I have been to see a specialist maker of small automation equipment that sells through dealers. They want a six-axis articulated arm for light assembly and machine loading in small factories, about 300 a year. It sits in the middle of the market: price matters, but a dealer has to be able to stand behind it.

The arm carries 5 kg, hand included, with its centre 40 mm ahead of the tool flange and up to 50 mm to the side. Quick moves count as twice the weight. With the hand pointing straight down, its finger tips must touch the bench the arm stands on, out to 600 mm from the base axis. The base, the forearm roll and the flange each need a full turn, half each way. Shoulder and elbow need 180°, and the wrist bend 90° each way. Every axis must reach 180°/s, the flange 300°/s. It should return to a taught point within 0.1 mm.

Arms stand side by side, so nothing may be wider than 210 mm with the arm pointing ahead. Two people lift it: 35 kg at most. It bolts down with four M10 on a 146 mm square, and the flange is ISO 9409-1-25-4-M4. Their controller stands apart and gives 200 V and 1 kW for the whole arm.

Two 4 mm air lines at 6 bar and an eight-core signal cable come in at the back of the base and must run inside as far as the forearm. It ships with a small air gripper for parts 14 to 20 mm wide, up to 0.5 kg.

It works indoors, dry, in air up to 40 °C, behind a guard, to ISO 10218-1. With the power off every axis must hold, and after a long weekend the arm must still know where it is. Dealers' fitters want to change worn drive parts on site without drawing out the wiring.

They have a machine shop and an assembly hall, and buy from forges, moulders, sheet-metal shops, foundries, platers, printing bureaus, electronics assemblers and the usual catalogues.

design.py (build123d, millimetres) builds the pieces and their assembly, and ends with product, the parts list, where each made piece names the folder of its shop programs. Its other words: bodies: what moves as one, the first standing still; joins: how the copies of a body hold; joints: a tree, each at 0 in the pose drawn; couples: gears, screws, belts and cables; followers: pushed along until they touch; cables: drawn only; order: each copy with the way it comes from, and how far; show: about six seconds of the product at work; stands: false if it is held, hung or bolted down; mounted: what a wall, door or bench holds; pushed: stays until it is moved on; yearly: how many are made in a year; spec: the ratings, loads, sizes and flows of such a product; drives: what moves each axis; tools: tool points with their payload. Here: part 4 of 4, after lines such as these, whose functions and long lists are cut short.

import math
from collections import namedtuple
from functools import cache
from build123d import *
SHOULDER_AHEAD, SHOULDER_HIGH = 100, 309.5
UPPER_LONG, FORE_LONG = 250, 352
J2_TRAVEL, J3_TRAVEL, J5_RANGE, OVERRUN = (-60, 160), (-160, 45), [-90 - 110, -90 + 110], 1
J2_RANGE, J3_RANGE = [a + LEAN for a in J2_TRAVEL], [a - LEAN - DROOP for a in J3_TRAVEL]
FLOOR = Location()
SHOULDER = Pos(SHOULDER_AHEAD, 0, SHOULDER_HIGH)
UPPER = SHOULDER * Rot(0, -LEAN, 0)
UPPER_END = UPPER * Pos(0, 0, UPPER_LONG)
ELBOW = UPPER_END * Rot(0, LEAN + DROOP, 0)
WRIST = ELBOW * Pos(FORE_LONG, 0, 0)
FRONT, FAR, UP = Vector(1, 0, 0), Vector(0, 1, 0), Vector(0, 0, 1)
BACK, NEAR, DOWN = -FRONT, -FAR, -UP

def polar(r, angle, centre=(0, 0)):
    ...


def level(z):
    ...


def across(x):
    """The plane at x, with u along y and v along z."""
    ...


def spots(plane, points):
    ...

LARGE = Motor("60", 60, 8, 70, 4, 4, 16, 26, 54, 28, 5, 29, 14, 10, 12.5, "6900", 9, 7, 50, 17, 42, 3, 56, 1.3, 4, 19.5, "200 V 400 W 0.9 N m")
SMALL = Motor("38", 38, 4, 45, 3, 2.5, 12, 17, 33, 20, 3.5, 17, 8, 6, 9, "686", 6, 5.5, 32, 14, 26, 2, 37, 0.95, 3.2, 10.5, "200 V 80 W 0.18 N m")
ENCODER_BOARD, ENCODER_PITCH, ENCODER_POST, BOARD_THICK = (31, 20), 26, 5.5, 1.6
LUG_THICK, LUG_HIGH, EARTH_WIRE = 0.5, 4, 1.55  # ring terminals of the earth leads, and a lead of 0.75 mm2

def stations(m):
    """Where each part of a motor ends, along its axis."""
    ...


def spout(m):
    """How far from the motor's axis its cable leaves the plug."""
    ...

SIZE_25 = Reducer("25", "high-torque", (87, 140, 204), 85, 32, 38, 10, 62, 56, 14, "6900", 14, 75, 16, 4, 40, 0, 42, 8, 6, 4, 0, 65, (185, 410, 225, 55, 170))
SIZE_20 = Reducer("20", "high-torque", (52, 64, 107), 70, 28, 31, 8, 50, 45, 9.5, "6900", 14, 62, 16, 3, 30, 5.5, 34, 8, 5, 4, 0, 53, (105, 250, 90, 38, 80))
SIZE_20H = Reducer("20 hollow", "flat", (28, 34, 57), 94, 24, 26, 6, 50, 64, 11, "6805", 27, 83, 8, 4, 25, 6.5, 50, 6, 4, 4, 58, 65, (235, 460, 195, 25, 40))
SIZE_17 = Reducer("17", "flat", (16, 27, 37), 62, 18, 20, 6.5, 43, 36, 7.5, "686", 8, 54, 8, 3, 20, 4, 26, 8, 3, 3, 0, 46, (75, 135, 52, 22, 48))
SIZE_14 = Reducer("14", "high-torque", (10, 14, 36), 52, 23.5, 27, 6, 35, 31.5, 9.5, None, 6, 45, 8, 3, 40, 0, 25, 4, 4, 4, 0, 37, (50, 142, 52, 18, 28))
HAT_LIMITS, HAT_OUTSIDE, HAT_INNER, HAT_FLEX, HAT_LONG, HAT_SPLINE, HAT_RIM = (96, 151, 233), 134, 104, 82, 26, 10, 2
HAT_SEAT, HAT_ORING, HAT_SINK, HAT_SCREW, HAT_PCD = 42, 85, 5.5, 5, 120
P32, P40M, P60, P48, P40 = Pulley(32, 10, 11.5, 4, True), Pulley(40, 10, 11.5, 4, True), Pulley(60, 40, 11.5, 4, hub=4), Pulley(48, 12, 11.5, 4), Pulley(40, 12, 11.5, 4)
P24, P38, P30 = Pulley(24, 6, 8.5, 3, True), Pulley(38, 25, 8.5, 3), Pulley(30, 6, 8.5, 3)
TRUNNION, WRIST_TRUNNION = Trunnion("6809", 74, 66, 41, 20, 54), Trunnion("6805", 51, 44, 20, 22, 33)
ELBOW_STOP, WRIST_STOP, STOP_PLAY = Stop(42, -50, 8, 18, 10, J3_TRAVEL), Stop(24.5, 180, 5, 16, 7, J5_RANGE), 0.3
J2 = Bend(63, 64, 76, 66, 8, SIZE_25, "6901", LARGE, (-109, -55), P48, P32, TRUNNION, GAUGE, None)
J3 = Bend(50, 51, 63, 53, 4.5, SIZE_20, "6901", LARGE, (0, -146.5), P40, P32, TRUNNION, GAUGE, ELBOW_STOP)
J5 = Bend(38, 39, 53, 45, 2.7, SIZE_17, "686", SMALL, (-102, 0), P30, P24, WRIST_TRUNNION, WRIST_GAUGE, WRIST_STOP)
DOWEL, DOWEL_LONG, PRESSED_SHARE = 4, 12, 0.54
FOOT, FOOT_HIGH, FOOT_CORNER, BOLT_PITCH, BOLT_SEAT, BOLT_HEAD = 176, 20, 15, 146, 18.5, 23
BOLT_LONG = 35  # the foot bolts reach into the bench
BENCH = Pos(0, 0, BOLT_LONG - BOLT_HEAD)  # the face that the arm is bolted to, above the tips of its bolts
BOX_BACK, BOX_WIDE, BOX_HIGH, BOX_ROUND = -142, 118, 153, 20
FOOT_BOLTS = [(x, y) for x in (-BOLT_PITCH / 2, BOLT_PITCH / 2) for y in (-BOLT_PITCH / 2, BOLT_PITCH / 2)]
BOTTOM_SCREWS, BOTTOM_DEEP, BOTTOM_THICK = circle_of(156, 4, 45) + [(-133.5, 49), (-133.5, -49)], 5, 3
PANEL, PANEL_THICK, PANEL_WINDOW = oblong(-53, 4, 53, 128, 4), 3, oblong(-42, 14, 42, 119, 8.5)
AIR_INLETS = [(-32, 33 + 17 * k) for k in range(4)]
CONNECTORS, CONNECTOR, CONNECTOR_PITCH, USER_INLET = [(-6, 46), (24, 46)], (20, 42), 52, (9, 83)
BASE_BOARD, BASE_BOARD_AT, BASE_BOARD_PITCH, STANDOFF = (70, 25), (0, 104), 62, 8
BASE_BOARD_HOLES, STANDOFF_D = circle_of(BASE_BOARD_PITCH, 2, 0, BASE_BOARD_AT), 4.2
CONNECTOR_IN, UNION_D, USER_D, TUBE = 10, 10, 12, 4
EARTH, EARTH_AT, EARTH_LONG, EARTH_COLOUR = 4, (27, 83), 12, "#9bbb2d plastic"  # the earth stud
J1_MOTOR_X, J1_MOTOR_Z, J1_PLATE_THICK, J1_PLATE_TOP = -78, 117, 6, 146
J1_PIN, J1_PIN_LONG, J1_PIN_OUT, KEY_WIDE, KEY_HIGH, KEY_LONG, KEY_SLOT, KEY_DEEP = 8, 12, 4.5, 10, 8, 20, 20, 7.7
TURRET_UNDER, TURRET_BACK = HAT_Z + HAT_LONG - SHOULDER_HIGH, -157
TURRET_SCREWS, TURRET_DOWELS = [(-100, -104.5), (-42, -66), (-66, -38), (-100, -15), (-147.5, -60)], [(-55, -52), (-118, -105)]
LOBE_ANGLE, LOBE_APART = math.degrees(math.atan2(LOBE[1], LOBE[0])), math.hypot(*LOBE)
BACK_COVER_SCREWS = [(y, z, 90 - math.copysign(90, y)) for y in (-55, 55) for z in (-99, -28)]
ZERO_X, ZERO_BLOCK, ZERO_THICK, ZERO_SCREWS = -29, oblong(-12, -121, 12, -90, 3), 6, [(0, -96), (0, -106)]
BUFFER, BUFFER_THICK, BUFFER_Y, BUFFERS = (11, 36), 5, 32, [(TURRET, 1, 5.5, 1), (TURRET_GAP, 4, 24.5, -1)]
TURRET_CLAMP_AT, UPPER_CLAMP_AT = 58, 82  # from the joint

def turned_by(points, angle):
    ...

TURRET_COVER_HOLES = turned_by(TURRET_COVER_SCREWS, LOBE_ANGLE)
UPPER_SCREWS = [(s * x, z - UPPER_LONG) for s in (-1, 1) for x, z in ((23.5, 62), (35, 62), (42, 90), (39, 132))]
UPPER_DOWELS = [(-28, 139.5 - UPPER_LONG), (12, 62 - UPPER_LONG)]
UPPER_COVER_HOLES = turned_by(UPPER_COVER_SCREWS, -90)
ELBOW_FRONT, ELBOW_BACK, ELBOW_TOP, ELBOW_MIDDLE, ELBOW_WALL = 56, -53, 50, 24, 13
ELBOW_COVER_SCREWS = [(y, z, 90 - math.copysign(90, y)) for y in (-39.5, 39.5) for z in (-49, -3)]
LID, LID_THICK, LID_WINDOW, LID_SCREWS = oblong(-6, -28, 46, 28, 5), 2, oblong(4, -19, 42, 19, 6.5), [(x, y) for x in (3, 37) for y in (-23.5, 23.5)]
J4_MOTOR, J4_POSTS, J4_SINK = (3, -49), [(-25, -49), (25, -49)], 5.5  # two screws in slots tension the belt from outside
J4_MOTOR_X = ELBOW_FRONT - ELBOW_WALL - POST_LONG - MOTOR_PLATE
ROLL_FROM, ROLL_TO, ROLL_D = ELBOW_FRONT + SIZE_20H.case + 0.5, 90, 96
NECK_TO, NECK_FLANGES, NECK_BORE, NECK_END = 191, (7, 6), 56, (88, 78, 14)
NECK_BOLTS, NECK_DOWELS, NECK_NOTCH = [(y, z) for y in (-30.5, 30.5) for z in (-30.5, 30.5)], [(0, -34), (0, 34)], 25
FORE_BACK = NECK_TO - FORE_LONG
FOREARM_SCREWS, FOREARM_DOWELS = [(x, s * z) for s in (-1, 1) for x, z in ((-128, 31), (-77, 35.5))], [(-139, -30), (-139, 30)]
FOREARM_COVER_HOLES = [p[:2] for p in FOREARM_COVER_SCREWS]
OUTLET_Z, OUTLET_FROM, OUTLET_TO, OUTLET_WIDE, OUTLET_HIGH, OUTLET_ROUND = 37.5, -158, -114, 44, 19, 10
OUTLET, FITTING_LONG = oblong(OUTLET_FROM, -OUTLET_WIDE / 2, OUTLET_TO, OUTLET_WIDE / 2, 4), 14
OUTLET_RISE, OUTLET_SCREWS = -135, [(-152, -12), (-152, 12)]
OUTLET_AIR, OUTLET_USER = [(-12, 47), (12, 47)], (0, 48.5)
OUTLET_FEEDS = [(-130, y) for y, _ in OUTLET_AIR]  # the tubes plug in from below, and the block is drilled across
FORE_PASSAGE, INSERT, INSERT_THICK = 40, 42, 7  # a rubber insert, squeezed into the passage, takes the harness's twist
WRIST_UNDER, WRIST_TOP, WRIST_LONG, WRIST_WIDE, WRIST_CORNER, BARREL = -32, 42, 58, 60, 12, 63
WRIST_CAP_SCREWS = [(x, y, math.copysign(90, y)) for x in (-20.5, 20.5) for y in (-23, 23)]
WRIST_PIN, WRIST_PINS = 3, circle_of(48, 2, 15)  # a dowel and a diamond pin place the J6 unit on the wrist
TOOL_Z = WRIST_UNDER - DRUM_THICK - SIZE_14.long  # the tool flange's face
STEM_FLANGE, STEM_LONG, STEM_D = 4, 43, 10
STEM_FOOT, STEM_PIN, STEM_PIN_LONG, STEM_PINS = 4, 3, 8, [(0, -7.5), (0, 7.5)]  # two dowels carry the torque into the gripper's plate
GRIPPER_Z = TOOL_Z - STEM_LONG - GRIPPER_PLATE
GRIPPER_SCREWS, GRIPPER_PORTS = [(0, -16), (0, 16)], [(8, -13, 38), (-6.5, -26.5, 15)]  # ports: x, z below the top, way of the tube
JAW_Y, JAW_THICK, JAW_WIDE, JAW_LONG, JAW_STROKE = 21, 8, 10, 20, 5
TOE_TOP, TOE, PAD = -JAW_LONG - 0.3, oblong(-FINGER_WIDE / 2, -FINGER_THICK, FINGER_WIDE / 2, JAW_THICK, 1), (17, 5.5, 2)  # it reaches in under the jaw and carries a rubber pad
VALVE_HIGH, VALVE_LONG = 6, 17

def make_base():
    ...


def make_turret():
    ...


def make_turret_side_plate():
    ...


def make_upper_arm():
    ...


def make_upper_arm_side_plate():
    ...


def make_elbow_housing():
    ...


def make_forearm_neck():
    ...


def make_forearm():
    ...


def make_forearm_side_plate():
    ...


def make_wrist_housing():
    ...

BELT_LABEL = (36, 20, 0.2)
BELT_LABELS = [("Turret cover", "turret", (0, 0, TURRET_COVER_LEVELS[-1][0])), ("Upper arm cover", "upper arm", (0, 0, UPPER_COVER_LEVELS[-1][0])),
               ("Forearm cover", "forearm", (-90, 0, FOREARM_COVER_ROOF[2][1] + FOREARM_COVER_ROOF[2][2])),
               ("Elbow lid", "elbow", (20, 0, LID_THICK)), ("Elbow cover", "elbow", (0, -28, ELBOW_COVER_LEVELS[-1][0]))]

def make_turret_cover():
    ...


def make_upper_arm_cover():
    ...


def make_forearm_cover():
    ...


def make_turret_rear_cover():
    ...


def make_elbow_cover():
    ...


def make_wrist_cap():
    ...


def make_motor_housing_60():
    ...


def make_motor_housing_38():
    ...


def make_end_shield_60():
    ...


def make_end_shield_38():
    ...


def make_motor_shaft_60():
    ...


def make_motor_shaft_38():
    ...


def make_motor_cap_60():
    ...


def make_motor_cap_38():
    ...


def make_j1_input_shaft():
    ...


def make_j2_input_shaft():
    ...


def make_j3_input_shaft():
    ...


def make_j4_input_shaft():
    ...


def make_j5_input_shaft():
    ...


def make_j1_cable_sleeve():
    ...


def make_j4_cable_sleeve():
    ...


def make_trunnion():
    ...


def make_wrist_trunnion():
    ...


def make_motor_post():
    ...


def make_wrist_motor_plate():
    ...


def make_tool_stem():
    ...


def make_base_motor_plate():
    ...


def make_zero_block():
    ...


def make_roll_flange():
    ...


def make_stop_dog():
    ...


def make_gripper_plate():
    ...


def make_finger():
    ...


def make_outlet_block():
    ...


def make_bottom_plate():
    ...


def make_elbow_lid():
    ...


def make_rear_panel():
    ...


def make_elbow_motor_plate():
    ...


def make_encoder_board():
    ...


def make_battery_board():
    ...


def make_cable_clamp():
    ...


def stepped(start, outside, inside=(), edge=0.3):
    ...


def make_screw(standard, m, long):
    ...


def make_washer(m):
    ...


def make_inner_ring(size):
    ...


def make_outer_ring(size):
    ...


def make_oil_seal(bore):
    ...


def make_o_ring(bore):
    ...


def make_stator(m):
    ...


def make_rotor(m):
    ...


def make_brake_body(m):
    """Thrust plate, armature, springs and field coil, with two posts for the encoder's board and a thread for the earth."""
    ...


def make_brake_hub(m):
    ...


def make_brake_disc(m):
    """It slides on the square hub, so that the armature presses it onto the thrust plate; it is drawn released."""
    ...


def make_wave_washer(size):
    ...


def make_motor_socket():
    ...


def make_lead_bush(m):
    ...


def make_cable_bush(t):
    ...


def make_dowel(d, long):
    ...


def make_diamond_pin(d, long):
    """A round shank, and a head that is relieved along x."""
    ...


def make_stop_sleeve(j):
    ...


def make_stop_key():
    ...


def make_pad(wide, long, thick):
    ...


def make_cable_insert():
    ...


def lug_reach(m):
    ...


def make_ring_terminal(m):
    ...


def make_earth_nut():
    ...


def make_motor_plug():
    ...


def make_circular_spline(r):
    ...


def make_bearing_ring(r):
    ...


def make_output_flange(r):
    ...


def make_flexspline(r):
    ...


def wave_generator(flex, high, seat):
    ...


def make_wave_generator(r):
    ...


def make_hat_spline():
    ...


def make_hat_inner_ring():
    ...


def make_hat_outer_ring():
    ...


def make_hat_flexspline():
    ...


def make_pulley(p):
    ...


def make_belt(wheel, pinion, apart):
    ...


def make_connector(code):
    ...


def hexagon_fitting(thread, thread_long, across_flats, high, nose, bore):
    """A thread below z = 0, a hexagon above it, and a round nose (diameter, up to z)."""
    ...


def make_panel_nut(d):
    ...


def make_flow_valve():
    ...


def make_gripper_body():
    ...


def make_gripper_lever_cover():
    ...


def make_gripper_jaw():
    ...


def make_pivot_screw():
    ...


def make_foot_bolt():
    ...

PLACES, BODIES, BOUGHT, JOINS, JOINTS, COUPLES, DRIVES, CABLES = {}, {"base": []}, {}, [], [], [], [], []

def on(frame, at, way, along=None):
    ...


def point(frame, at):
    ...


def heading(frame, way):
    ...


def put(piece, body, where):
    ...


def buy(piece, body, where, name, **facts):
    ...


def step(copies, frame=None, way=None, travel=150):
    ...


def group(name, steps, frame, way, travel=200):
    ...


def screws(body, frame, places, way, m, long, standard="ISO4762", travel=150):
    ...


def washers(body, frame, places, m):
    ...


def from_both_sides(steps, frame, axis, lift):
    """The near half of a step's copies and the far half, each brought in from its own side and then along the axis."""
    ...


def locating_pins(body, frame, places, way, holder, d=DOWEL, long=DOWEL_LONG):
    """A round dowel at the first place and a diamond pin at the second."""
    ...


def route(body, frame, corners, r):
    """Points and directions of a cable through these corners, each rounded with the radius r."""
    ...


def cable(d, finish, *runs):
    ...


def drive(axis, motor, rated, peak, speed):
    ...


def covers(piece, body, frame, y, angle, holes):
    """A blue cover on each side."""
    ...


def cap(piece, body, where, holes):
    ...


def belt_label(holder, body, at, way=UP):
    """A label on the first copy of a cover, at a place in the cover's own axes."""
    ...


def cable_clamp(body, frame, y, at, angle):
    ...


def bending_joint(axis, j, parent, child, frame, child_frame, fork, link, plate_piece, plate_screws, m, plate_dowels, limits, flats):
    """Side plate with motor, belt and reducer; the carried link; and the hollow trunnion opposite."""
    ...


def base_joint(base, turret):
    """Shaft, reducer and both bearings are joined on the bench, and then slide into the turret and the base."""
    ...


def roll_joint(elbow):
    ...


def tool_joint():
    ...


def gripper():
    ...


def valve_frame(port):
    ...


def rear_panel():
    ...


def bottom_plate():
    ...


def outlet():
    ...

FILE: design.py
def lay_out():
    """Builds the arm from the floor outward, and gives the order of assembly."""
    base, turret, upper = put("Base", "base", FLOOR), put("Turret", "turret", SHOULDER), put("Upper arm", "upper arm", UPPER)
    elbow, neck = put("Elbow housing", "elbow", ELBOW), put("Forearm neck", "forearm", ELBOW)
    forearm, wrist = put("Forearm", "forearm", WRIST), put("Wrist housing", "wrist", WRIST)
    m1, order = base_joint(base, turret)
    m2, link, steps = bending_joint("J2", J2, "turret", "upper arm", SHOULDER, UPPER, turret, upper, "Turret side plate", TURRET_SCREWS, 5, TURRET_DOWELS, J2_RANGE, FRONT)
    order += link + steps
    m3, link, steps = bending_joint("J3", J3, "upper arm", "elbow", UPPER_END, ELBOW, upper, elbow, "Upper arm side plate", UPPER_SCREWS, 4, UPPER_DOWELS, J3_RANGE, FRONT)
    m4, roll = roll_joint(elbow)
    order += link + roll + steps
    insert = buy("Cable insert", "forearm", on(WRIST, (FORE_BACK + 0.5, 0, 0), FRONT, FAR), f"slit sealing insert {INSERT} x {INSERT_THICK} for two 5 mm and three 4 mm lines", material="rubber NBR", finish="black rubber")
    JOINS.append([insert, forearm, "press"])
    fore = [step(forearm), step(insert, WRIST, BACK, 30), *locating_pins("forearm", WRIST, spots(across(FORE_BACK), NECK_DOWELS), BACK, forearm), step(neck, ELBOW, BACK),
            *from_both_sides(screws("forearm", ELBOW, spots(across(NECK_TO - NECK_FLANGES[1]), NECK_BOLTS), BACK, 5, 16), ELBOW, BACK, 20)]
    order += [*group("forearm", fore, ELBOW, FRONT),
              *from_both_sides(screws("forearm", ELBOW, spots(across(ROLL_TO + NECK_FLANGES[0]), NECK_BOLTS), FRONT, 5, 16), ELBOW, FRONT, 20)]
    m5, link, steps = bending_joint("J5", J5, "forearm", "wrist", WRIST, WRIST, forearm, wrist, "Forearm side plate", FOREARM_SCREWS, 4, FOREARM_DOWELS, J5_RANGE, DOWN)
    m6, flange = tool_joint()
    for axis, motor, *ratings in (("J1", m1, 94, 230, 200), ("J2", m2, 94, 200, 200), ("J3", m3, 50, 100, 200), ("J4", m4, 17, 50, 200), ("J5", m5, 14.7, 36, 230), ("J6", m6, 7.35, 28, 350)):
        drive(axis, motor, *ratings)
    foot_washers = washers("base", FLOOR, spots(level(BOLT_SEAT), FOOT_BOLTS), 10)
    locks = [buy("Lock washer", "base", Pos(x, y, BOLT_SEAT + 2), "lock washer 10.2 x 18.1 x 2.5", finish="steel") for x, y in FOOT_BOLTS]
    anchors = [buy("Foot bolt", "base", Pos(x, y, BOLT_HEAD), f"ISO4762 M10x{BOLT_LONG}", finish="steel") for x, y in FOOT_BOLTS]
    return order + link + steps + flange + [
        *cable_clamp("turret", SHOULDER, J2.outer, TURRET_CLAMP_AT, LOBE_ANGLE), *cable_clamp("upper arm", UPPER_END, J3.outer, UPPER_CLAMP_AT, -90), *outlet(), *rear_panel(), *bottom_plate(),
        *from_both_sides(foot_washers, FLOOR, UP, 10), *from_both_sides(step(locks), FLOOR, UP, 10), *from_both_sides(step(anchors), FLOOR, UP, 45),
        step(put("Zero block", "turret", SHOULDER), FLOOR, FRONT), screws("turret", SHOULDER, spots(across(ZERO_X + ZERO_THICK - 4.2), ZERO_SCREWS), FRONT, 4, 12),
        step(put("Elbow lid", "elbow", ELBOW * Pos(0, 0, ELBOW_TOP)), ELBOW, UP), screws("elbow", ELBOW, spots(level(ELBOW_TOP + LID_THICK), LID_SCREWS), UP, 3, 6, "ISO7380"),
        *cap("Turret rear cover", "turret", on(SHOULDER, (TURRET_BACK, 0, 0), BACK, NEAR), BACK_COVER_SCREWS), *cap("Elbow cover", "elbow", on(ELBOW, (ELBOW_BACK, 0, 0), BACK, NEAR), ELBOW_COVER_SCREWS),
        *cap("Wrist cap", "wrist", WRIST * Pos(0, 0, WRIST_TOP), WRIST_CAP_SCREWS), *covers("Turret cover", "turret", SHOULDER, J2.outer, LOBE_ANGLE, TURRET_COVER_HOLES),
        *covers("Upper arm cover", "upper arm", UPPER_END, J3.outer, -90, UPPER_COVER_HOLES), *covers("Forearm cover", "forearm", WRIST, J5.outer, 0, FOREARM_COVER_HOLES), *[belt_label(*place) for place in BELT_LABELS], *gripper()]


# ---------------------------------------------------------------- Harness
# A motor's line is a braided sleeve round loose ETFE cores and one screened 2.8 mm encoder cable, so it twists freely. Phases have 0.5 mm2 on the large motors and 0.25 on the small, earths 0.75
THICK, THIN, USER, RIBBON, BEND = 5.5, 5, 4, 0.7, 3.1  # lines of the large and small motors, the user cable, the encoder's ribbon; bend radius in diameters
Lane = namedtuple("Lane", "d finish start flank tier clamp j1 j2 upper j3 j4")  # its place at the panel, beside the base motor, under the base's clamp, and in each bore and channel
LANES = {
    "J2": Lane(THICK, "orange plastic", (-6, 41.5), -38, 1, -26.5, (-7.7, -2.9), 0, 0, 0, None),
    "J3": Lane(THICK, "orange plastic", (-6, 58.5), -38, 3, -32.2, (3.1, -2.9), 3.7, 0, 0, None),
    "J4": Lane(THIN, "orange plastic", (24, 34), 38, 0, 26.5, (-2.3, -2.9), 14.3, -24.4, -11.5, None),
    "J5": Lane(THIN, "orange plastic", (24, 46), 38, 1, 31.7, (-7.2, 2.9), 9.1, -19.2, -6.3, (4.2, -3.1)),
    "J6": Lane(THIN, "orange plastic", (24, 58), 38, 2, 36.9, (-2, 2.9), -1.7, -14, -1.1, (4.2, 3.1)),
    "user": Lane(USER, "grey plastic", USER_INLET, 38, 3, 41.6, (2.8, 2.9), -6.4, 13.5, 3.6, (-1.5, -5.2)),
    "red air": Lane(TUBE, "red plastic", AIR_INLETS[0], -44, 0, -37.2, (7.3, 2.9), -10.6, 17.7, 7.8, (-5.3, 0)),
    "blue air": Lane(TUBE, "blue plastic", AIR_INLETS[1], -44, 2, -41.4, (8.1, -2.9), -14.8, 21.9, 12, (-1.5, 5.2))}
OVER_FACE = 4  # the cables' height over the far arms and the bottom plate; each clamp squeezes a wrap of sponge tape round them, which is left out


def seen_from(frame, other, at):
    return (frame.inverse() * other * Pos(at)).position


def harness(name, lane):
    """One cable from the rear panel, as far as it goes."""
    r, (y, z), (x1, y1), pins = BEND * lane.d, lane.start, lane.j1, BOX_BACK - PANEL_THICK + CONNECTOR_IN
    low, high = BOTTOM_DEEP + OVER_FACE, 70 if y1 * lane.clamp < 0 else 82
    runs = [route("base", FLOOR, [(pins, y, z), (pins + 13, y, z), (pins + 23, lane.flank, z), (7 * lane.tier - 96, lane.flank, z), (9 * lane.tier - 79, lane.clamp, low),
                                  (28, lane.clamp, low), (28, lane.clamp, 36), (x1, lane.clamp, 52), (x1, lane.clamp, high), (x1, y1, high + 24), (x1, y1, high + 36)], r)]
    x, under = x1 - SHOULDER_AHEAD, -89.5 - y1
    rise = [(x, y1, under - r - 1), (x, y1, under)]
    if name == "J2":
        (mx, mz), plug = J2.motor_at, -J2.inner - stations(LARGE).plug
        return runs + [route("turret", SHOULDER, rise + [(mx - 6, plug + 5, under - 3), (mx, plug, mz - spout(LARGE) - 3.5), (mx, plug, mz - spout(LARGE))], r)]
    (ax, az), (bx, bz) = turned_by([(LOBE_APART + 2, -lane.j2), (0, -lane.j2)], LOBE_ANGLE)
    over = J2.outer + OVER_FACE
    runs.append(route("turret", SHOULDER, rise + [(x, J2.inner - 17, under), (ax, over, az), (bx, over, bz), (bx, over - r, bz)], r))
    (hx, _, hz), plug = seen_from(UPPER, SHOULDER, (bx, 0, bz)), -J3.inner - stations(LARGE).plug
    turn, inside = 31 + 0.4 * lane.j2, J3.inner - 1
    climb = [(hx, turn + r, hz), (hx, turn, hz), (0.7 * lane.upper, turn, 42), (lane.upper, inside, 66)]
    if name == "J3":
        return runs + [route("upper arm", UPPER, climb[:3] + [(0, plug, 70), (0, plug, UPPER_LONG + J3.motor_at[1] - spout(LARGE))], r)]
    ly, lz = lane.j4 or (14, 0)
    (cx, _, cz), over = seen_from(UPPER, ELBOW, (lane.j3, 0, lz)), J3.outer + OVER_FACE
    runs.append(route("upper arm", UPPER, climb + [(lane.upper, inside, 88), (lane.upper, over, 114), (cx, over, 150), (cx, over, cz), (cx, over - r, cz)], r))
    enter = [(lane.j3, ly + r, lz), (lane.j3, ly, lz)]
    if name == "J4":
        plug = J4_MOTOR_X + stations(SMALL).plug
        return runs + [route("elbow", ELBOW, enter + [(plug, J4_MOTOR[0], -12), (plug, J4_MOTOR[0], J4_MOTOR[1] + spout(SMALL))], r)]
    runs.append(route("elbow", ELBOW, enter + [(lane.j3 + r, ly, lz)], r))
    x = OUTLET_RISE
    enter = [(x - r - 4, ly, lz), (x, ly, lz)]
    if name == "J5":
        plug = -J5.inner - stations(SMALL).plug
        return runs + [route("forearm", WRIST, enter + [(x, plug, 0), (J5.motor_at[0] - spout(SMALL), plug, 0)], r)]
    if name == "J6":
        over, plug, channel = J5.outer + OVER_FACE + 1, WRIST_UNDER - stations(SMALL).plug, spout(SMALL) + r + 0.5
        return runs + [route("forearm", WRIST, enter + [(x + 3, over, 11), (-80, over, 11), (-40, over, 0), (0, over, 0), (0, over - r, 0)], r),
                       route("wrist", WRIST, [(0, channel + r, 0), (0, channel, 0), (0, channel, plug), (0, spout(SMALL), plug)], r)]
    if name == "user":
        return runs + [route("forearm", WRIST, [enter[0], (x + 2, ly, lz), (x + 2, *OUTLET_USER), (OUTLET_TO - 5, *OUTLET_USER)], r)]
    feed = OUTLET_FEEDS[name == "blue air"]
    return runs + [route("forearm", WRIST, [(FORE_BACK + 5, ly, lz), (FORE_BACK + 12, ly, lz), (*feed, lz), (*feed, OUTLET_Z - FITTING_LONG)], r)]


LOOP = [(-50, 53, 14), (17, 66, 0), (63, 58, -22), (111, 26, -52), (129, -17, -85), (124, -51, -112), (91, -93, -145)]  # the outer tubes: x, z and slope
TIES, TIE = (2, 5), 1.5


def carrier(k):
    return "forearm" if k <= TIES[0] else "wrist"


def lay_cables():
    for name, lane in LANES.items():
        cable(lane.d, lane.finish, *harness(name, lane))
    pins, plug, board = BOX_BACK - PANEL_THICK + CONNECTOR_IN, J1_MOTOR_Z + stations(LARGE).plug, BOX_BACK - PANEL_THICK + STANDOFF + BOARD_THICK
    cable(THICK, "orange plastic", route("base", FLOOR, [(pins, -6, 29), (pins + 10, -6, 29), (J1_MOTOR_X - spout(LARGE) - 12, 0, plug), (J1_MOTOR_X - spout(LARGE), 0, plug)], BEND * THICK))
    for (y, z), at in zip(CONNECTORS, (-20, 20)):
        cable(2, "black plastic", route("base", FLOOR, [(board, at, BASE_BOARD_AT[1]), (board + 14, at, BASE_BOARD_AT[1]), (board + 14, y, z + 18), (pins, y, z + 18)], 6.5))
        lug = (EARTH_AT[0] + lug_reach(EARTH), EARTH_AT[1] + at / 25)
        cable(1.6, EARTH_COLOUR, route("base", FLOOR, [(BOX_BACK + LUG_HIGH, *lug), (pins + 7, *lug), (pins + 7, y + 6, z + 18), (pins, y + 6, z + 18)], 5))
    slopes = [Vector(polar(1, angle)[0], 0, polar(1, angle)[1]) for *_, angle in LOOP]
    drift = [-18 * max(k - 2, 0) / 4 for k in range(len(LOOP))]
    for (y, z), port, s in zip(OUTLET_AIR, GRIPPER_PORTS, (-1, 1)):
        loop = [[carrier(k), point(WRIST, (x, dy + s * (5 if k == 0 else TUBE / 2 + 0.1), z)), heading(WRIST, way)] for k, ((x, z, _), way, dy) in enumerate(zip(LOOP, slopes, drift))]
        cable(TUBE, "#e8eaee plastic", [["forearm", point(WRIST, (OUTLET_TO + FITTING_LONG, y, z)), heading(WRIST, FRONT)]], loop,
              [["tool", point(valve_frame(port), (VALVE_LONG, 0, VALVE_HIGH)), heading(valve_frame(port), BACK)]])
    for k in TIES:
        tie = on(WRIST, (LOOP[k][0], drift[k], LOOP[k][1]), slopes[k], FAR)
        cable(TIE, "black plastic", [[carrier(k), point(tie, polar(TUBE + 0.2 + TIE / 2, angle)), heading(tie, polar(1, angle + 90))] for angle in range(0, 361, 60)])


ORDER = lay_out()
lay_cables()


def copies(piece, shape):
    return [BENCH * where * shape for where in PLACES[piece]]


if __name__ == "__main__":
    assembly = Compound(children=[
        *copies("Base", make_base()),  # Base
        *copies("Turret", make_turret()),  # Turret
        *copies("Upper arm", make_upper_arm()),  # Upper arm
        *copies("Elbow housing", make_elbow_housing()),  # Elbow housing
        *copies("Forearm neck", make_forearm_neck()),  # Forearm neck
        *copies("Forearm", make_forearm()),  # Forearm
        *copies("Wrist housing", make_wrist_housing()),  # Wrist housing
        *copies("J1 input shaft", make_j1_input_shaft()),  # J1 input shaft
        *copies("J1 cable sleeve", make_j1_cable_sleeve()),  # J1 cable sleeve
        *copies("Motor housing 60", make_motor_housing_60()),  # Motor housing 60
        *copies("End shield 60", make_end_shield_60()),  # End shield 60
        *copies("Motor shaft 60", make_motor_shaft_60()),  # Motor shaft 60
        *copies("Encoder board", make_encoder_board()),  # Encoder board
        *copies("Motor cap 60", make_motor_cap_60()),  # Motor cap 60
        *copies("Motor post", make_motor_post()),  # Motor post
        *copies("Base motor plate", make_base_motor_plate()),  # Base motor plate
        *copies("Turret side plate", make_turret_side_plate()),  # Turret side plate
        *copies("J2 input shaft", make_j2_input_shaft()),  # J2 input shaft
        *copies("Trunnion", make_trunnion()),  # Trunnion
        *copies("Upper arm side plate", make_upper_arm_side_plate()),  # Upper arm side plate
        *copies("J3 input shaft", make_j3_input_shaft()),  # J3 input shaft
        *copies("J4 input shaft", make_j4_input_shaft()),  # J4 input shaft
        *copies("Roll flange", make_roll_flange()),  # Roll flange
        *copies("J4 cable sleeve", make_j4_cable_sleeve()),  # J4 cable sleeve
        *copies("Motor housing 38", make_motor_housing_38()),  # Motor housing 38
        *copies("End shield 38", make_end_shield_38()),  # End shield 38
        *copies("Motor shaft 38", make_motor_shaft_38()),  # Motor shaft 38
        *copies("Motor cap 38", make_motor_cap_38()),  # Motor cap 38
        *copies("Elbow motor plate", make_elbow_motor_plate()),  # Elbow motor plate
        *copies("Stop dog", make_stop_dog()),  # Stop dog
        *copies("Forearm side plate", make_forearm_side_plate()),  # Forearm side plate
        *copies("J5 input shaft", make_j5_input_shaft()),  # J5 input shaft
        *copies("Wrist trunnion", make_wrist_trunnion()),  # Wrist trunnion
        *copies("Wrist motor plate", make_wrist_motor_plate()),  # Wrist motor plate
        *copies("Cable clamp", make_cable_clamp()),  # Cable clamp
        *copies("Outlet block", make_outlet_block()),  # Outlet block
        *copies("Rear panel", make_rear_panel()),  # Rear panel
        *copies("Battery board", make_battery_board()),  # Battery board
        *copies("Bottom plate", make_bottom_plate()),  # Bottom plate
        *copies("Zero block", make_zero_block()),  # Zero block
        *copies("Elbow lid", make_elbow_lid()),  # Elbow lid
        *copies("Turret rear cover", make_turret_rear_cover()),  # Turret rear cover
        *copies("Elbow cover", make_elbow_cover()),  # Elbow cover
        *copies("Wrist cap", make_wrist_cap()),  # Wrist cap
        *copies("Turret cover", make_turret_cover()),  # Turret cover
        *copies("Upper arm cover", make_upper_arm_cover()),  # Upper arm cover
        *copies("Forearm cover", make_forearm_cover()),  # Forearm cover
        *copies("Finger", make_finger()),  # Finger
        *copies("Tool stem", make_tool_stem()),  # Tool stem
        *copies("Gripper plate", make_gripper_plate()),  # Gripper plate
        *copies("Circular spline 32", make_hat_spline()),  # Circular spline 32
        *copies("Output bearing inner ring 32", make_hat_inner_ring()),  # Output bearing inner ring 32
        *copies("Output bearing outer ring 32", make_hat_outer_ring()),  # Output bearing outer ring 32
        *copies("Flexspline 32", make_hat_flexspline()),  # Flexspline 32
        *copies("Wave generator 32", wave_generator(HAT_FLEX, HAT_SPLINE, HAT_SEAT)),  # Wave generator 32
        *copies("Bearing 6808 inner ring", make_inner_ring("6808")),  # Bearing 6808 inner ring
        *copies("Bearing 6808 outer ring", make_outer_ring("6808")),  # Bearing 6808 outer ring
        *copies("Stator 60", make_stator(LARGE)),  # Stator 60
        *copies("Rotor 60", make_rotor(LARGE)),  # Rotor 60
        *copies("Bearing 6900 inner ring", make_inner_ring("6900")),  # Bearing 6900 inner ring
        *copies("Bearing 6900 outer ring", make_outer_ring("6900")),  # Bearing 6900 outer ring
        *copies("Ring terminal M3", make_ring_terminal(3)),  # Ring terminal M3
        *copies("Brake body 60", make_brake_body(LARGE)),  # Brake body 60
        *copies("Brake hub 60", make_brake_hub(LARGE)),  # Brake hub 60
        *copies("Wave washer 6900", make_wave_washer(LARGE.bearing)),  # Wave washer 6900
        *copies("Brake disc 60", make_brake_disc(LARGE)),  # Brake disc 60
        *copies("Encoder magnet", stepped(0, [(6, 2.5)], edge=0.15)),  # Encoder magnet
        *copies("Motor socket", make_motor_socket()),  # Motor socket
        *copies("Panel nut M12", make_panel_nut(12)),  # Panel nut M12
        *copies("Lead bush 60", make_lead_bush(LARGE)),  # Lead bush 60
        *copies("Motor plug", make_motor_plug()),  # Motor plug
        *copies("Pulley 60x40", make_pulley(P60)),  # Pulley 60x40
        *copies("Pulley 40x10", make_pulley(P40M)),  # Pulley 40x10
        *copies("Stop key", make_stop_key()),  # Stop key
        *copies("Dowel 8x12", make_dowel(J1_PIN, J1_PIN_LONG)),  # Dowel 8x12
        *copies("Pulley 32x10", make_pulley(P32)),  # Pulley 32x10
        *copies("J1 belt", make_belt(P60, P40M, -J1_MOTOR_X)),  # J1 belt
        *copies("Oil seal 40x47", make_oil_seal(40)),  # Oil seal 40x47
        *copies("O-ring 85x1", make_o_ring(85)),  # O-ring 85x1
        *copies("Washer M3", make_washer(3)),  # Washer M3
        *copies("Washer M4", make_washer(4)),  # Washer M4
        *copies("Washer M5", make_washer(5)),  # Washer M5
        *copies("Circular spline 25", make_circular_spline(SIZE_25)),  # Circular spline 25
        *copies("Output bearing ring 25", make_bearing_ring(SIZE_25)),  # Output bearing ring 25
        *copies("Output flange 25", make_output_flange(SIZE_25)),  # Output flange 25
        *copies("Flexspline 25", make_flexspline(SIZE_25)),  # Flexspline 25
        *copies("Wave generator 25", make_wave_generator(SIZE_25)),  # Wave generator 25
        *copies("Bearing 6901 inner ring", make_inner_ring("6901")),  # Bearing 6901 inner ring
        *copies("Bearing 6901 outer ring", make_outer_ring("6901")),  # Bearing 6901 outer ring
        *copies("Pulley 40x12", make_pulley(P40)),  # Pulley 40x12
        *copies("Pulley 48x12", make_pulley(P48)),  # Pulley 48x12
        *copies("Shoulder buffer", make_pad(*BUFFER, BUFFER_THICK)),  # Shoulder buffer
        *copies("Large cable bush", make_cable_bush(TRUNNION)),  # Large cable bush
        *copies("J2 belt", make_belt(J2.wheel, J2.pinion, math.hypot(*J2.motor_at))),  # J2 belt
        *copies("Oil seal 12x19", make_oil_seal(12)),  # Oil seal 12x19
        *copies("O-ring 65x1", make_o_ring(65)),  # O-ring 65x1
        *copies("Bearing 6809 inner ring", make_inner_ring("6809")),  # Bearing 6809 inner ring
        *copies("Bearing 6809 outer ring", make_outer_ring("6809")),  # Bearing 6809 outer ring
        *copies("Dowel 4x12", make_dowel(DOWEL, DOWEL_LONG)),  # Dowel 4x12
        *copies("Circular spline 20", make_circular_spline(SIZE_20)),  # Circular spline 20
        *copies("Output bearing ring 20", make_bearing_ring(SIZE_20)),  # Output bearing ring 20
        *copies("Output flange 20", make_output_flange(SIZE_20)),  # Output flange 20
        *copies("Flexspline 20", make_flexspline(SIZE_20)),  # Flexspline 20
        *copies("Wave generator 20", make_wave_generator(SIZE_20)),  # Wave generator 20
        *copies("J3 belt", make_belt(J3.wheel, J3.pinion, math.hypot(*J3.motor_at))),  # J3 belt
        *copies("O-ring 53x1", make_o_ring(53)),  # O-ring 53x1
        *copies("Dowel 8x18", make_dowel(ELBOW_STOP.d, ELBOW_STOP.long)),  # Dowel 8x18
        *copies("Stop sleeve 8x10", make_stop_sleeve(J3)),  # Stop sleeve 8x10
        *copies("Oil seal 25x32", make_oil_seal(25)),  # Oil seal 25x32
        *copies("Circular spline 20 hollow", make_circular_spline(SIZE_20H)),  # Circular spline 20 hollow
        *copies("Output bearing ring 20 hollow", make_bearing_ring(SIZE_20H)),  # Output bearing ring 20 hollow
        *copies("Output flange 20 hollow", make_output_flange(SIZE_20H)),  # Output flange 20 hollow
        *copies("Flexspline 20 hollow", make_flexspline(SIZE_20H)),  # Flexspline 20 hollow
        *copies("Wave generator 20 hollow", make_wave_generator(SIZE_20H)),  # Wave generator 20 hollow
        *copies("Bearing 6805 inner ring", make_inner_ring("6805")),  # Bearing 6805 inner ring
        *copies("Bearing 6805 outer ring", make_outer_ring("6805")),  # Bearing 6805 outer ring
        *copies("Stator 38", make_stator(SMALL)),  # Stator 38
        *copies("Rotor 38", make_rotor(SMALL)),  # Rotor 38
        *copies("Bearing 686 inner ring", make_inner_ring("686")),  # Bearing 686 inner ring
        *copies("Bearing 686 outer ring", make_outer_ring("686")),  # Bearing 686 outer ring
        *copies("Brake body 38", make_brake_body(SMALL)),  # Brake body 38
        *copies("Brake hub 38", make_brake_hub(SMALL)),  # Brake hub 38
        *copies("Wave washer 686", make_wave_washer(SMALL.bearing)),  # Wave washer 686
        *copies("Brake disc 38", make_brake_disc(SMALL)),  # Brake disc 38
        *copies("Lead bush 38", make_lead_bush(SMALL)),  # Lead bush 38
        *copies("Pulley 38x25", make_pulley(P38)),  # Pulley 38x25
        *copies("Pulley 24x6", make_pulley(P24)),  # Pulley 24x6
        *copies("J4 belt", make_belt(P38, P24, math.hypot(*J4_MOTOR))),  # J4 belt
        *copies("Pivot screw", make_pivot_screw()),  # Pivot screw
        *copies("Cable insert", make_cable_insert()),  # Cable insert
        *copies("Circular spline 17", make_circular_spline(SIZE_17)),  # Circular spline 17
        *copies("Output bearing ring 17", make_bearing_ring(SIZE_17)),  # Output bearing ring 17
        *copies("Output flange 17", make_output_flange(SIZE_17)),  # Output flange 17
        *copies("Flexspline 17", make_flexspline(SIZE_17)),  # Flexspline 17
        *copies("Wave generator 17", make_wave_generator(SIZE_17)),  # Wave generator 17
        *copies("O-ring 46x1", make_o_ring(46)),  # O-ring 46x1
        *copies("Diamond pin 4x12", make_diamond_pin(DOWEL, DOWEL_LONG)),  # Diamond pin 4x12
        *copies("Diamond pin 4x8", make_diamond_pin(SIZE_25.pin, 2 * SIZE_25.pin)),  # Diamond pin 4x8
        *copies("Diamond pin 3x8", make_diamond_pin(WRIST_PIN, STEM_PIN_LONG)),  # Diamond pin 3x8
        *copies("Diamond pin 3x6", make_diamond_pin(SIZE_17.pin, 2 * SIZE_17.pin)),  # Diamond pin 3x6
        *copies("Dowel 5x16", make_dowel(WRIST_STOP.d, WRIST_STOP.long)),  # Dowel 5x16
        *copies("Stop sleeve 5x7", make_stop_sleeve(J5)),  # Stop sleeve 5x7
        *copies("Circular spline 14", make_circular_spline(SIZE_14)),  # Circular spline 14
        *copies("Output bearing ring 14", make_bearing_ring(SIZE_14)),  # Output bearing ring 14
        *copies("Output flange 14", make_output_flange(SIZE_14)),  # Output flange 14
        *copies("Flexspline 14", make_flexspline(SIZE_14)),  # Flexspline 14
        *copies("Wave generator 14", make_wave_generator(SIZE_14)),  # Wave generator 14
        *copies("Pulley 30x6", make_pulley(P30)),  # Pulley 30x6
        *copies("J5 belt", make_belt(J5.wheel, J5.pinion, math.hypot(*J5.motor_at))),  # J5 belt
        *copies("O-ring 37x1", make_o_ring(37)),  # O-ring 37x1
        *copies("Oil seal 6x12", make_oil_seal(6)),  # Oil seal 6x12
        *copies("Cable bush", make_cable_bush(WRIST_TRUNNION)),  # Cable bush
        *copies("Washer M10", make_washer(10)),  # Washer M10
        *copies("Lock washer", stepped(0, [(18.1, 2.5)], [(10.2, 2.5)], 0.2)),  # Lock washer
        *copies("Foot bolt", make_foot_bolt()),  # Foot bolt
        *copies("Air fitting", hexagon_fitting(5, 5, 7, 8, (6.5, FITTING_LONG), 2.5)),  # Air fitting
        *copies("User socket", hexagon_fitting(8, 5, 10, 2, (8, 5), 4)),  # User socket
        *copies("Standoff", stepped(0, [(STANDOFF_D, STANDOFF)], [(3, STANDOFF)], 0.05)),  # Standoff
        *copies("Earth stud", stepped(0, [(EARTH, EARTH_LONG)], edge=0.05)),  # Earth stud
        *copies("Controller connector", make_connector("A")),  # Controller connector
        *copies("Controller connector B", make_connector("B")),  # Controller connector B
        *copies("Air inlet", hexagon_fitting(UNION_D, CONNECTOR_IN, 12, 3, (8, 14), TUBE)),  # Air inlet
        *copies("Panel nut M10", make_panel_nut(10)),  # Panel nut M10
        *copies("User connector", hexagon_fitting(USER_D, CONNECTOR_IN, 14, 3, (12, 10), 5)),  # User connector
        *copies("Blanking plug", stepped(-9, [(TUBE, 2), (6, 8)])),  # Blanking plug
        *copies("Ring terminal M4", make_ring_terminal(4)),  # Ring terminal M4
        *copies("Earth nut", make_earth_nut()),  # Earth nut
        *copies("Gripper body", make_gripper_body()),  # Gripper body
        *copies("Gripper jaw", make_gripper_jaw()),  # Gripper jaw
        *copies("Gripper lever cover", make_gripper_lever_cover()),  # Gripper lever cover
        *copies("Flow valve", make_flow_valve()),  # Flow valve
        *copies("Finger pad", make_pad(*PAD)),  # Finger pad
        *copies("Belt label", make_pad(*BELT_LABEL)),  # Belt label
        *copies("Dowel 3x8", make_dowel(STEM_PIN, STEM_PIN_LONG)),  # Dowel 3x8
        *copies("Button screw M3x4", make_screw("ISO7380", 3, 4)),  # Button screw M3x4
        *copies("Button screw M3x6", make_screw("ISO7380", 3, 6)),  # Button screw M3x6
        *copies("Button screw M3x8", make_screw("ISO7380", 3, 8)),  # Button screw M3x8
        *copies("Button screw M4x10", make_screw("ISO7380", 4, 10)),  # Button screw M4x10
        *copies("Button screw M4x12", make_screw("ISO7380", 4, 12)),  # Button screw M4x12
        *copies("Button screw M5x16", make_screw("ISO7380", 5, 16)),  # Button screw M5x16
        *copies("Cap screw M2x6", make_screw("ISO4762", 2, 6)),  # Cap screw M2x6
        *copies("Cap screw M2x20", make_screw("ISO4762", 2, 20)),  # Cap screw M2x20
        *copies("Cap screw M2.5x12", make_screw("ISO4762", 2.5, 12)),  # Cap screw M2.5x12
        *copies("Cap screw M3x5", make_screw("ISO4762", 3, 5)),  # Cap screw M3x5
        *copies("Cap screw M3x8", make_screw("ISO4762", 3, 8)),  # Cap screw M3x8
        *copies("Cap screw M3x12", make_screw("ISO4762", 3, 12)),  # Cap screw M3x12
        *copies("Cap screw M3x18", make_screw("ISO4762", 3, 18)),  # Cap screw M3x18
        *copies("Cap screw M3x20", make_screw("ISO4762", 3, 20)),  # Cap screw M3x20
        *copies("Cap screw M3x25", make_screw("ISO4762", 3, 25)),  # Cap screw M3x25
        *copies("Cap screw M3x30", make_screw("ISO4762", 3, 30)),  # Cap screw M3x30
        *copies("Cap screw M3x40", make_screw("ISO4762", 3, 40)),  # Cap screw M3x40
        *copies("Cap screw M4x12", make_screw("ISO4762", 4, 12)),  # Cap screw M4x12
        *copies("Cap screw M4x16", make_screw("ISO4762", 4, 16)),  # Cap screw M4x16
        *copies("Cap screw M4x25", make_screw("ISO4762", 4, 25)),  # Cap screw M4x25
        *copies("Cap screw M4x35", make_screw("ISO4762", 4, 35)),  # Cap screw M4x35
        *copies("Cap screw M4x40", make_screw("ISO4762", 4, 40)),  # Cap screw M4x40
        *copies("Cap screw M5x12", make_screw("ISO4762", 5, 12)),  # Cap screw M5x12
        *copies("Cap screw M5x16", make_screw("ISO4762", 5, 16)),  # Cap screw M5x16
        *copies("Cap screw M5x20", make_screw("ISO4762", 5, 20)),  # Cap screw M5x20
        *copies("Cap screw M6x16", make_screw("ISO4762", 6, 16)),  # Cap screw M6x16
        *copies("Set screw M3x4", make_screw("ISO4026", 3, 4)),  # Set screw M3x4
        *copies("Set screw M4x6", make_screw("ISO4026", 4, 6)),  # Set screw M4x6
        *copies("Set screw M5x5", make_screw("ISO4026", 5, 5)),  # Set screw M5x5
    ])

WHITE, BLUE = "#e9ebe8 paint", "#74a3c7 plastic"
CAST, BAR, STEEL = "aluminium A356", "aluminium 6061-T6", "steel C45"
MADE = {
    (CAST, WHITE): ["Base", "Turret", "Turret side plate", "Upper arm", "Upper arm side plate", "Elbow housing", "Forearm neck", "Forearm", "Forearm side plate", "Wrist housing"],
    ("ABS", BLUE): ["Turret cover", "Upper arm cover", "Forearm cover"],
    ("ABS", "#e9ebe8 plastic"): ["Turret rear cover", "Elbow cover", "Wrist cap"],
    ("PC V0", "black plastic"): ["Motor cap 60", "Motor cap 38"],
    (BAR, WHITE): ["Zero block", "Roll flange", "Outlet block", "Wrist motor plate"],
    (BAR, "aluminium"): ["Motor housing 60", "Motor housing 38", "End shield 60", "End shield 38", "Base motor plate", "Motor post", "Gripper plate", "Finger", "J1 cable sleeve", "J4 cable sleeve"],
    ("aluminium 7075-T6", "aluminium"): ["Tool stem"],
    (BAR, "#12408c anodised aluminium"): ["Stop dog"],
    (STEEL, "steel"): ["Motor shaft 60", "Motor shaft 38", "J1 input shaft", "J2 input shaft", "J3 input shaft", "J4 input shaft", "J5 input shaft", "Trunnion", "Wrist trunnion"],
    ("steel DC01", "zinc steel"): ["Bottom plate", "Cable clamp", "Rear panel"],
    ("steel DC01", WHITE): ["Elbow lid"],
    ("mild steel S235", "zinc steel"): ["Elbow motor plate"],
    ("FR4", "green plastic"): ["Encoder board", "Battery board"]}

STOP_SCREW = next(copy for copy in BODIES["forearm"] if copy.startswith("Button screw"))

product = {
    "name": "Six-axis industrial robot arm, 5 kg",
    "yearly": 300,
    "pieces": {name: {"folder": name.lower().replace(" ", "_"), "material": material, "finish": finish} for (material, finish), names in MADE.items() for name in names} | BOUGHT,
    "bodies": BODIES,
    # "glue" is epoxy on stators, rotors, magnets and plastics, contact adhesive on rubber, the film's own on labels, and retaining compound elsewhere; pulleys, brake hubs and wave generators drive by a flat.
    # The reducers' screws are of class 12.9. Screws through the plastic covers and caps have a dry nylon patch and the others thread locker; the J1 reducer's brim has flange sealant, and the base motor plate heat paste. None is listed
    "joins": JOINS,
    "joints": JOINTS,
    "couples": COUPLES,
    "followers": [{"joint": "stop dog", "between": ["Stop dog-1", "Roll flange-1", STOP_SCREW], "pushed": True},
                  {"joint": "stop key", "between": ["Stop key-1", f"Dowel {J1_PIN}x{J1_PIN_LONG}-1"], "pushed": True}],
    # Motor torque x belt x reducer x an efficiency of 0.7, in N m: J1 94, J2 94, J3 78, J4 20, J5 15.7, J6 12.6. At full speed the motors turn 4200 to 5800 times a minute.
    # The gripper's rubber pads hold 0.8 kg, on work 12 to 22 mm wide; the rated 5 kg needs a tool of its own on the flange.
    "drives": DRIVES,
    "tools": [{"on": "Tool stem-1", "at": point(WRIST, (0, 0, TOOL_Z - STEM_LONG)), "payload_kg": 5}],

    # The controller stands apart: it holds the fuses, the six drives, the brake outputs and the two-channel stop circuit, which cuts the drives. The arm works behind a guard.
    # Motor rail: 200 V three-phase from each axis's drive; 2.5 A rated and 7.5 A peak on J1 to J3, 0.7 A and 2.1 A on J4 to J6.
    # Brake rail: 24 V from each axis's brake output; 0.3 A on J1 to J3, 0.17 A on J4 to J6.
    # Encoder rail: 5 V, 30 mA a board, with one RS-485 pair to each drive. With the power off, two magnetic latches on each board go on counting turns on the battery board's 3 V.
    # J1 to J3 leave the controller connector of code A and J4 to J6 that of code B, each in one orange line with phases, earth, brake cores and a screened encoder cable.
    # A connector has 9 poles for phases, 6 for brakes, 6 for data and 3 for the shared 5 V, 0 V and 3 V; its earth contact is wired to the stud on the rear panel.
    # In each motor red, white and black go from the socket's power bay to the stator, two yellow leads to the brake, and a grey ribbon from its signal bay to the encoder board.
    # Green-yellow goes to a terminal with a screw of its own on the brake's body, which earths the motor and, over bare machined faces, the link that carries it.
    # The grey user cable (8 cores, 24 V 1 A) ends at the outlet block's socket.
    # Air: a 5/2 valve beside the controller feeds the two lower inlets in turn; the upper two are plugged. The red and blue tubes plug into the outlet block from below,
    # and two pale tubes go on from its face to the gripper's flow valves, one to close it and one to open it.
    # A motor plug's two crimped inserts unclip from its hood and pass every bore, so a line is threaded, or drawn back to change the J1 or J4 belt, without cutting it.
    # Each line is laid untwisted at the middle of its joints' travel. It has 80 mm to spare behind the rear panel and 20 mm in each joint, but is drawn taut
    "cables": CABLES,
    "order": ORDER,
    "show": [{"move": {"J1": -35, "J2": 42, "J3": -8, "J5": -35}, "seconds": 1.2}, {"move": {"near jaw": JAW_STROKE, "far jaw": JAW_STROKE}, "seconds": 0.3},
             {"move": {"J1": 20, "J2": -10, "J3": -25, "J4": 60, "J5": -50, "J6": 90}, "seconds": 1.4}, {"move": {"J1": 70, "J2": 40, "J3": -5, "J4": 0, "J5": -36, "J6": -60}, "seconds": 1.4},
             {"move": {"near jaw": 0, "far jaw": 0}, "seconds": 0.3}, {"move": {"J1": 0, "J2": 0, "J3": 0, "J5": 0, "J6": 0}, "seconds": 1.4}],
    "stands": False,
    "mounted": ["Base-1", *[f"Foot bolt-{k + 1}" for k in range(len(FOOT_BOLTS))]],
    "spec": {"grams": 30400,
             "volts": 200, "watts": 1000,
             "mates": [["Base-1", f"holes {BOLT_PITCH}"], ["Output flange 14-1", f"PCD {SIZE_14.out_pcd}"]],
             "loads": [{"on": "Gripper plate-1", "newtons": 100, "way": heading(WRIST, FRONT), "at": point(WRIST, (0, 0, GRIPPER_Z))}],  # the payload at twice gravity
             "flows": [{"of": "air", "bar": 6, "bore": 2, "in": point(WRIST, (*feed, OUTLET_Z - FITTING_LONG + 1)), "out": point(WRIST, (OUTLET_TO + FITTING_LONG - 1, *mouth))}
                       for feed, mouth in zip(OUTLET_FEEDS, OUTLET_AIR)]},
}
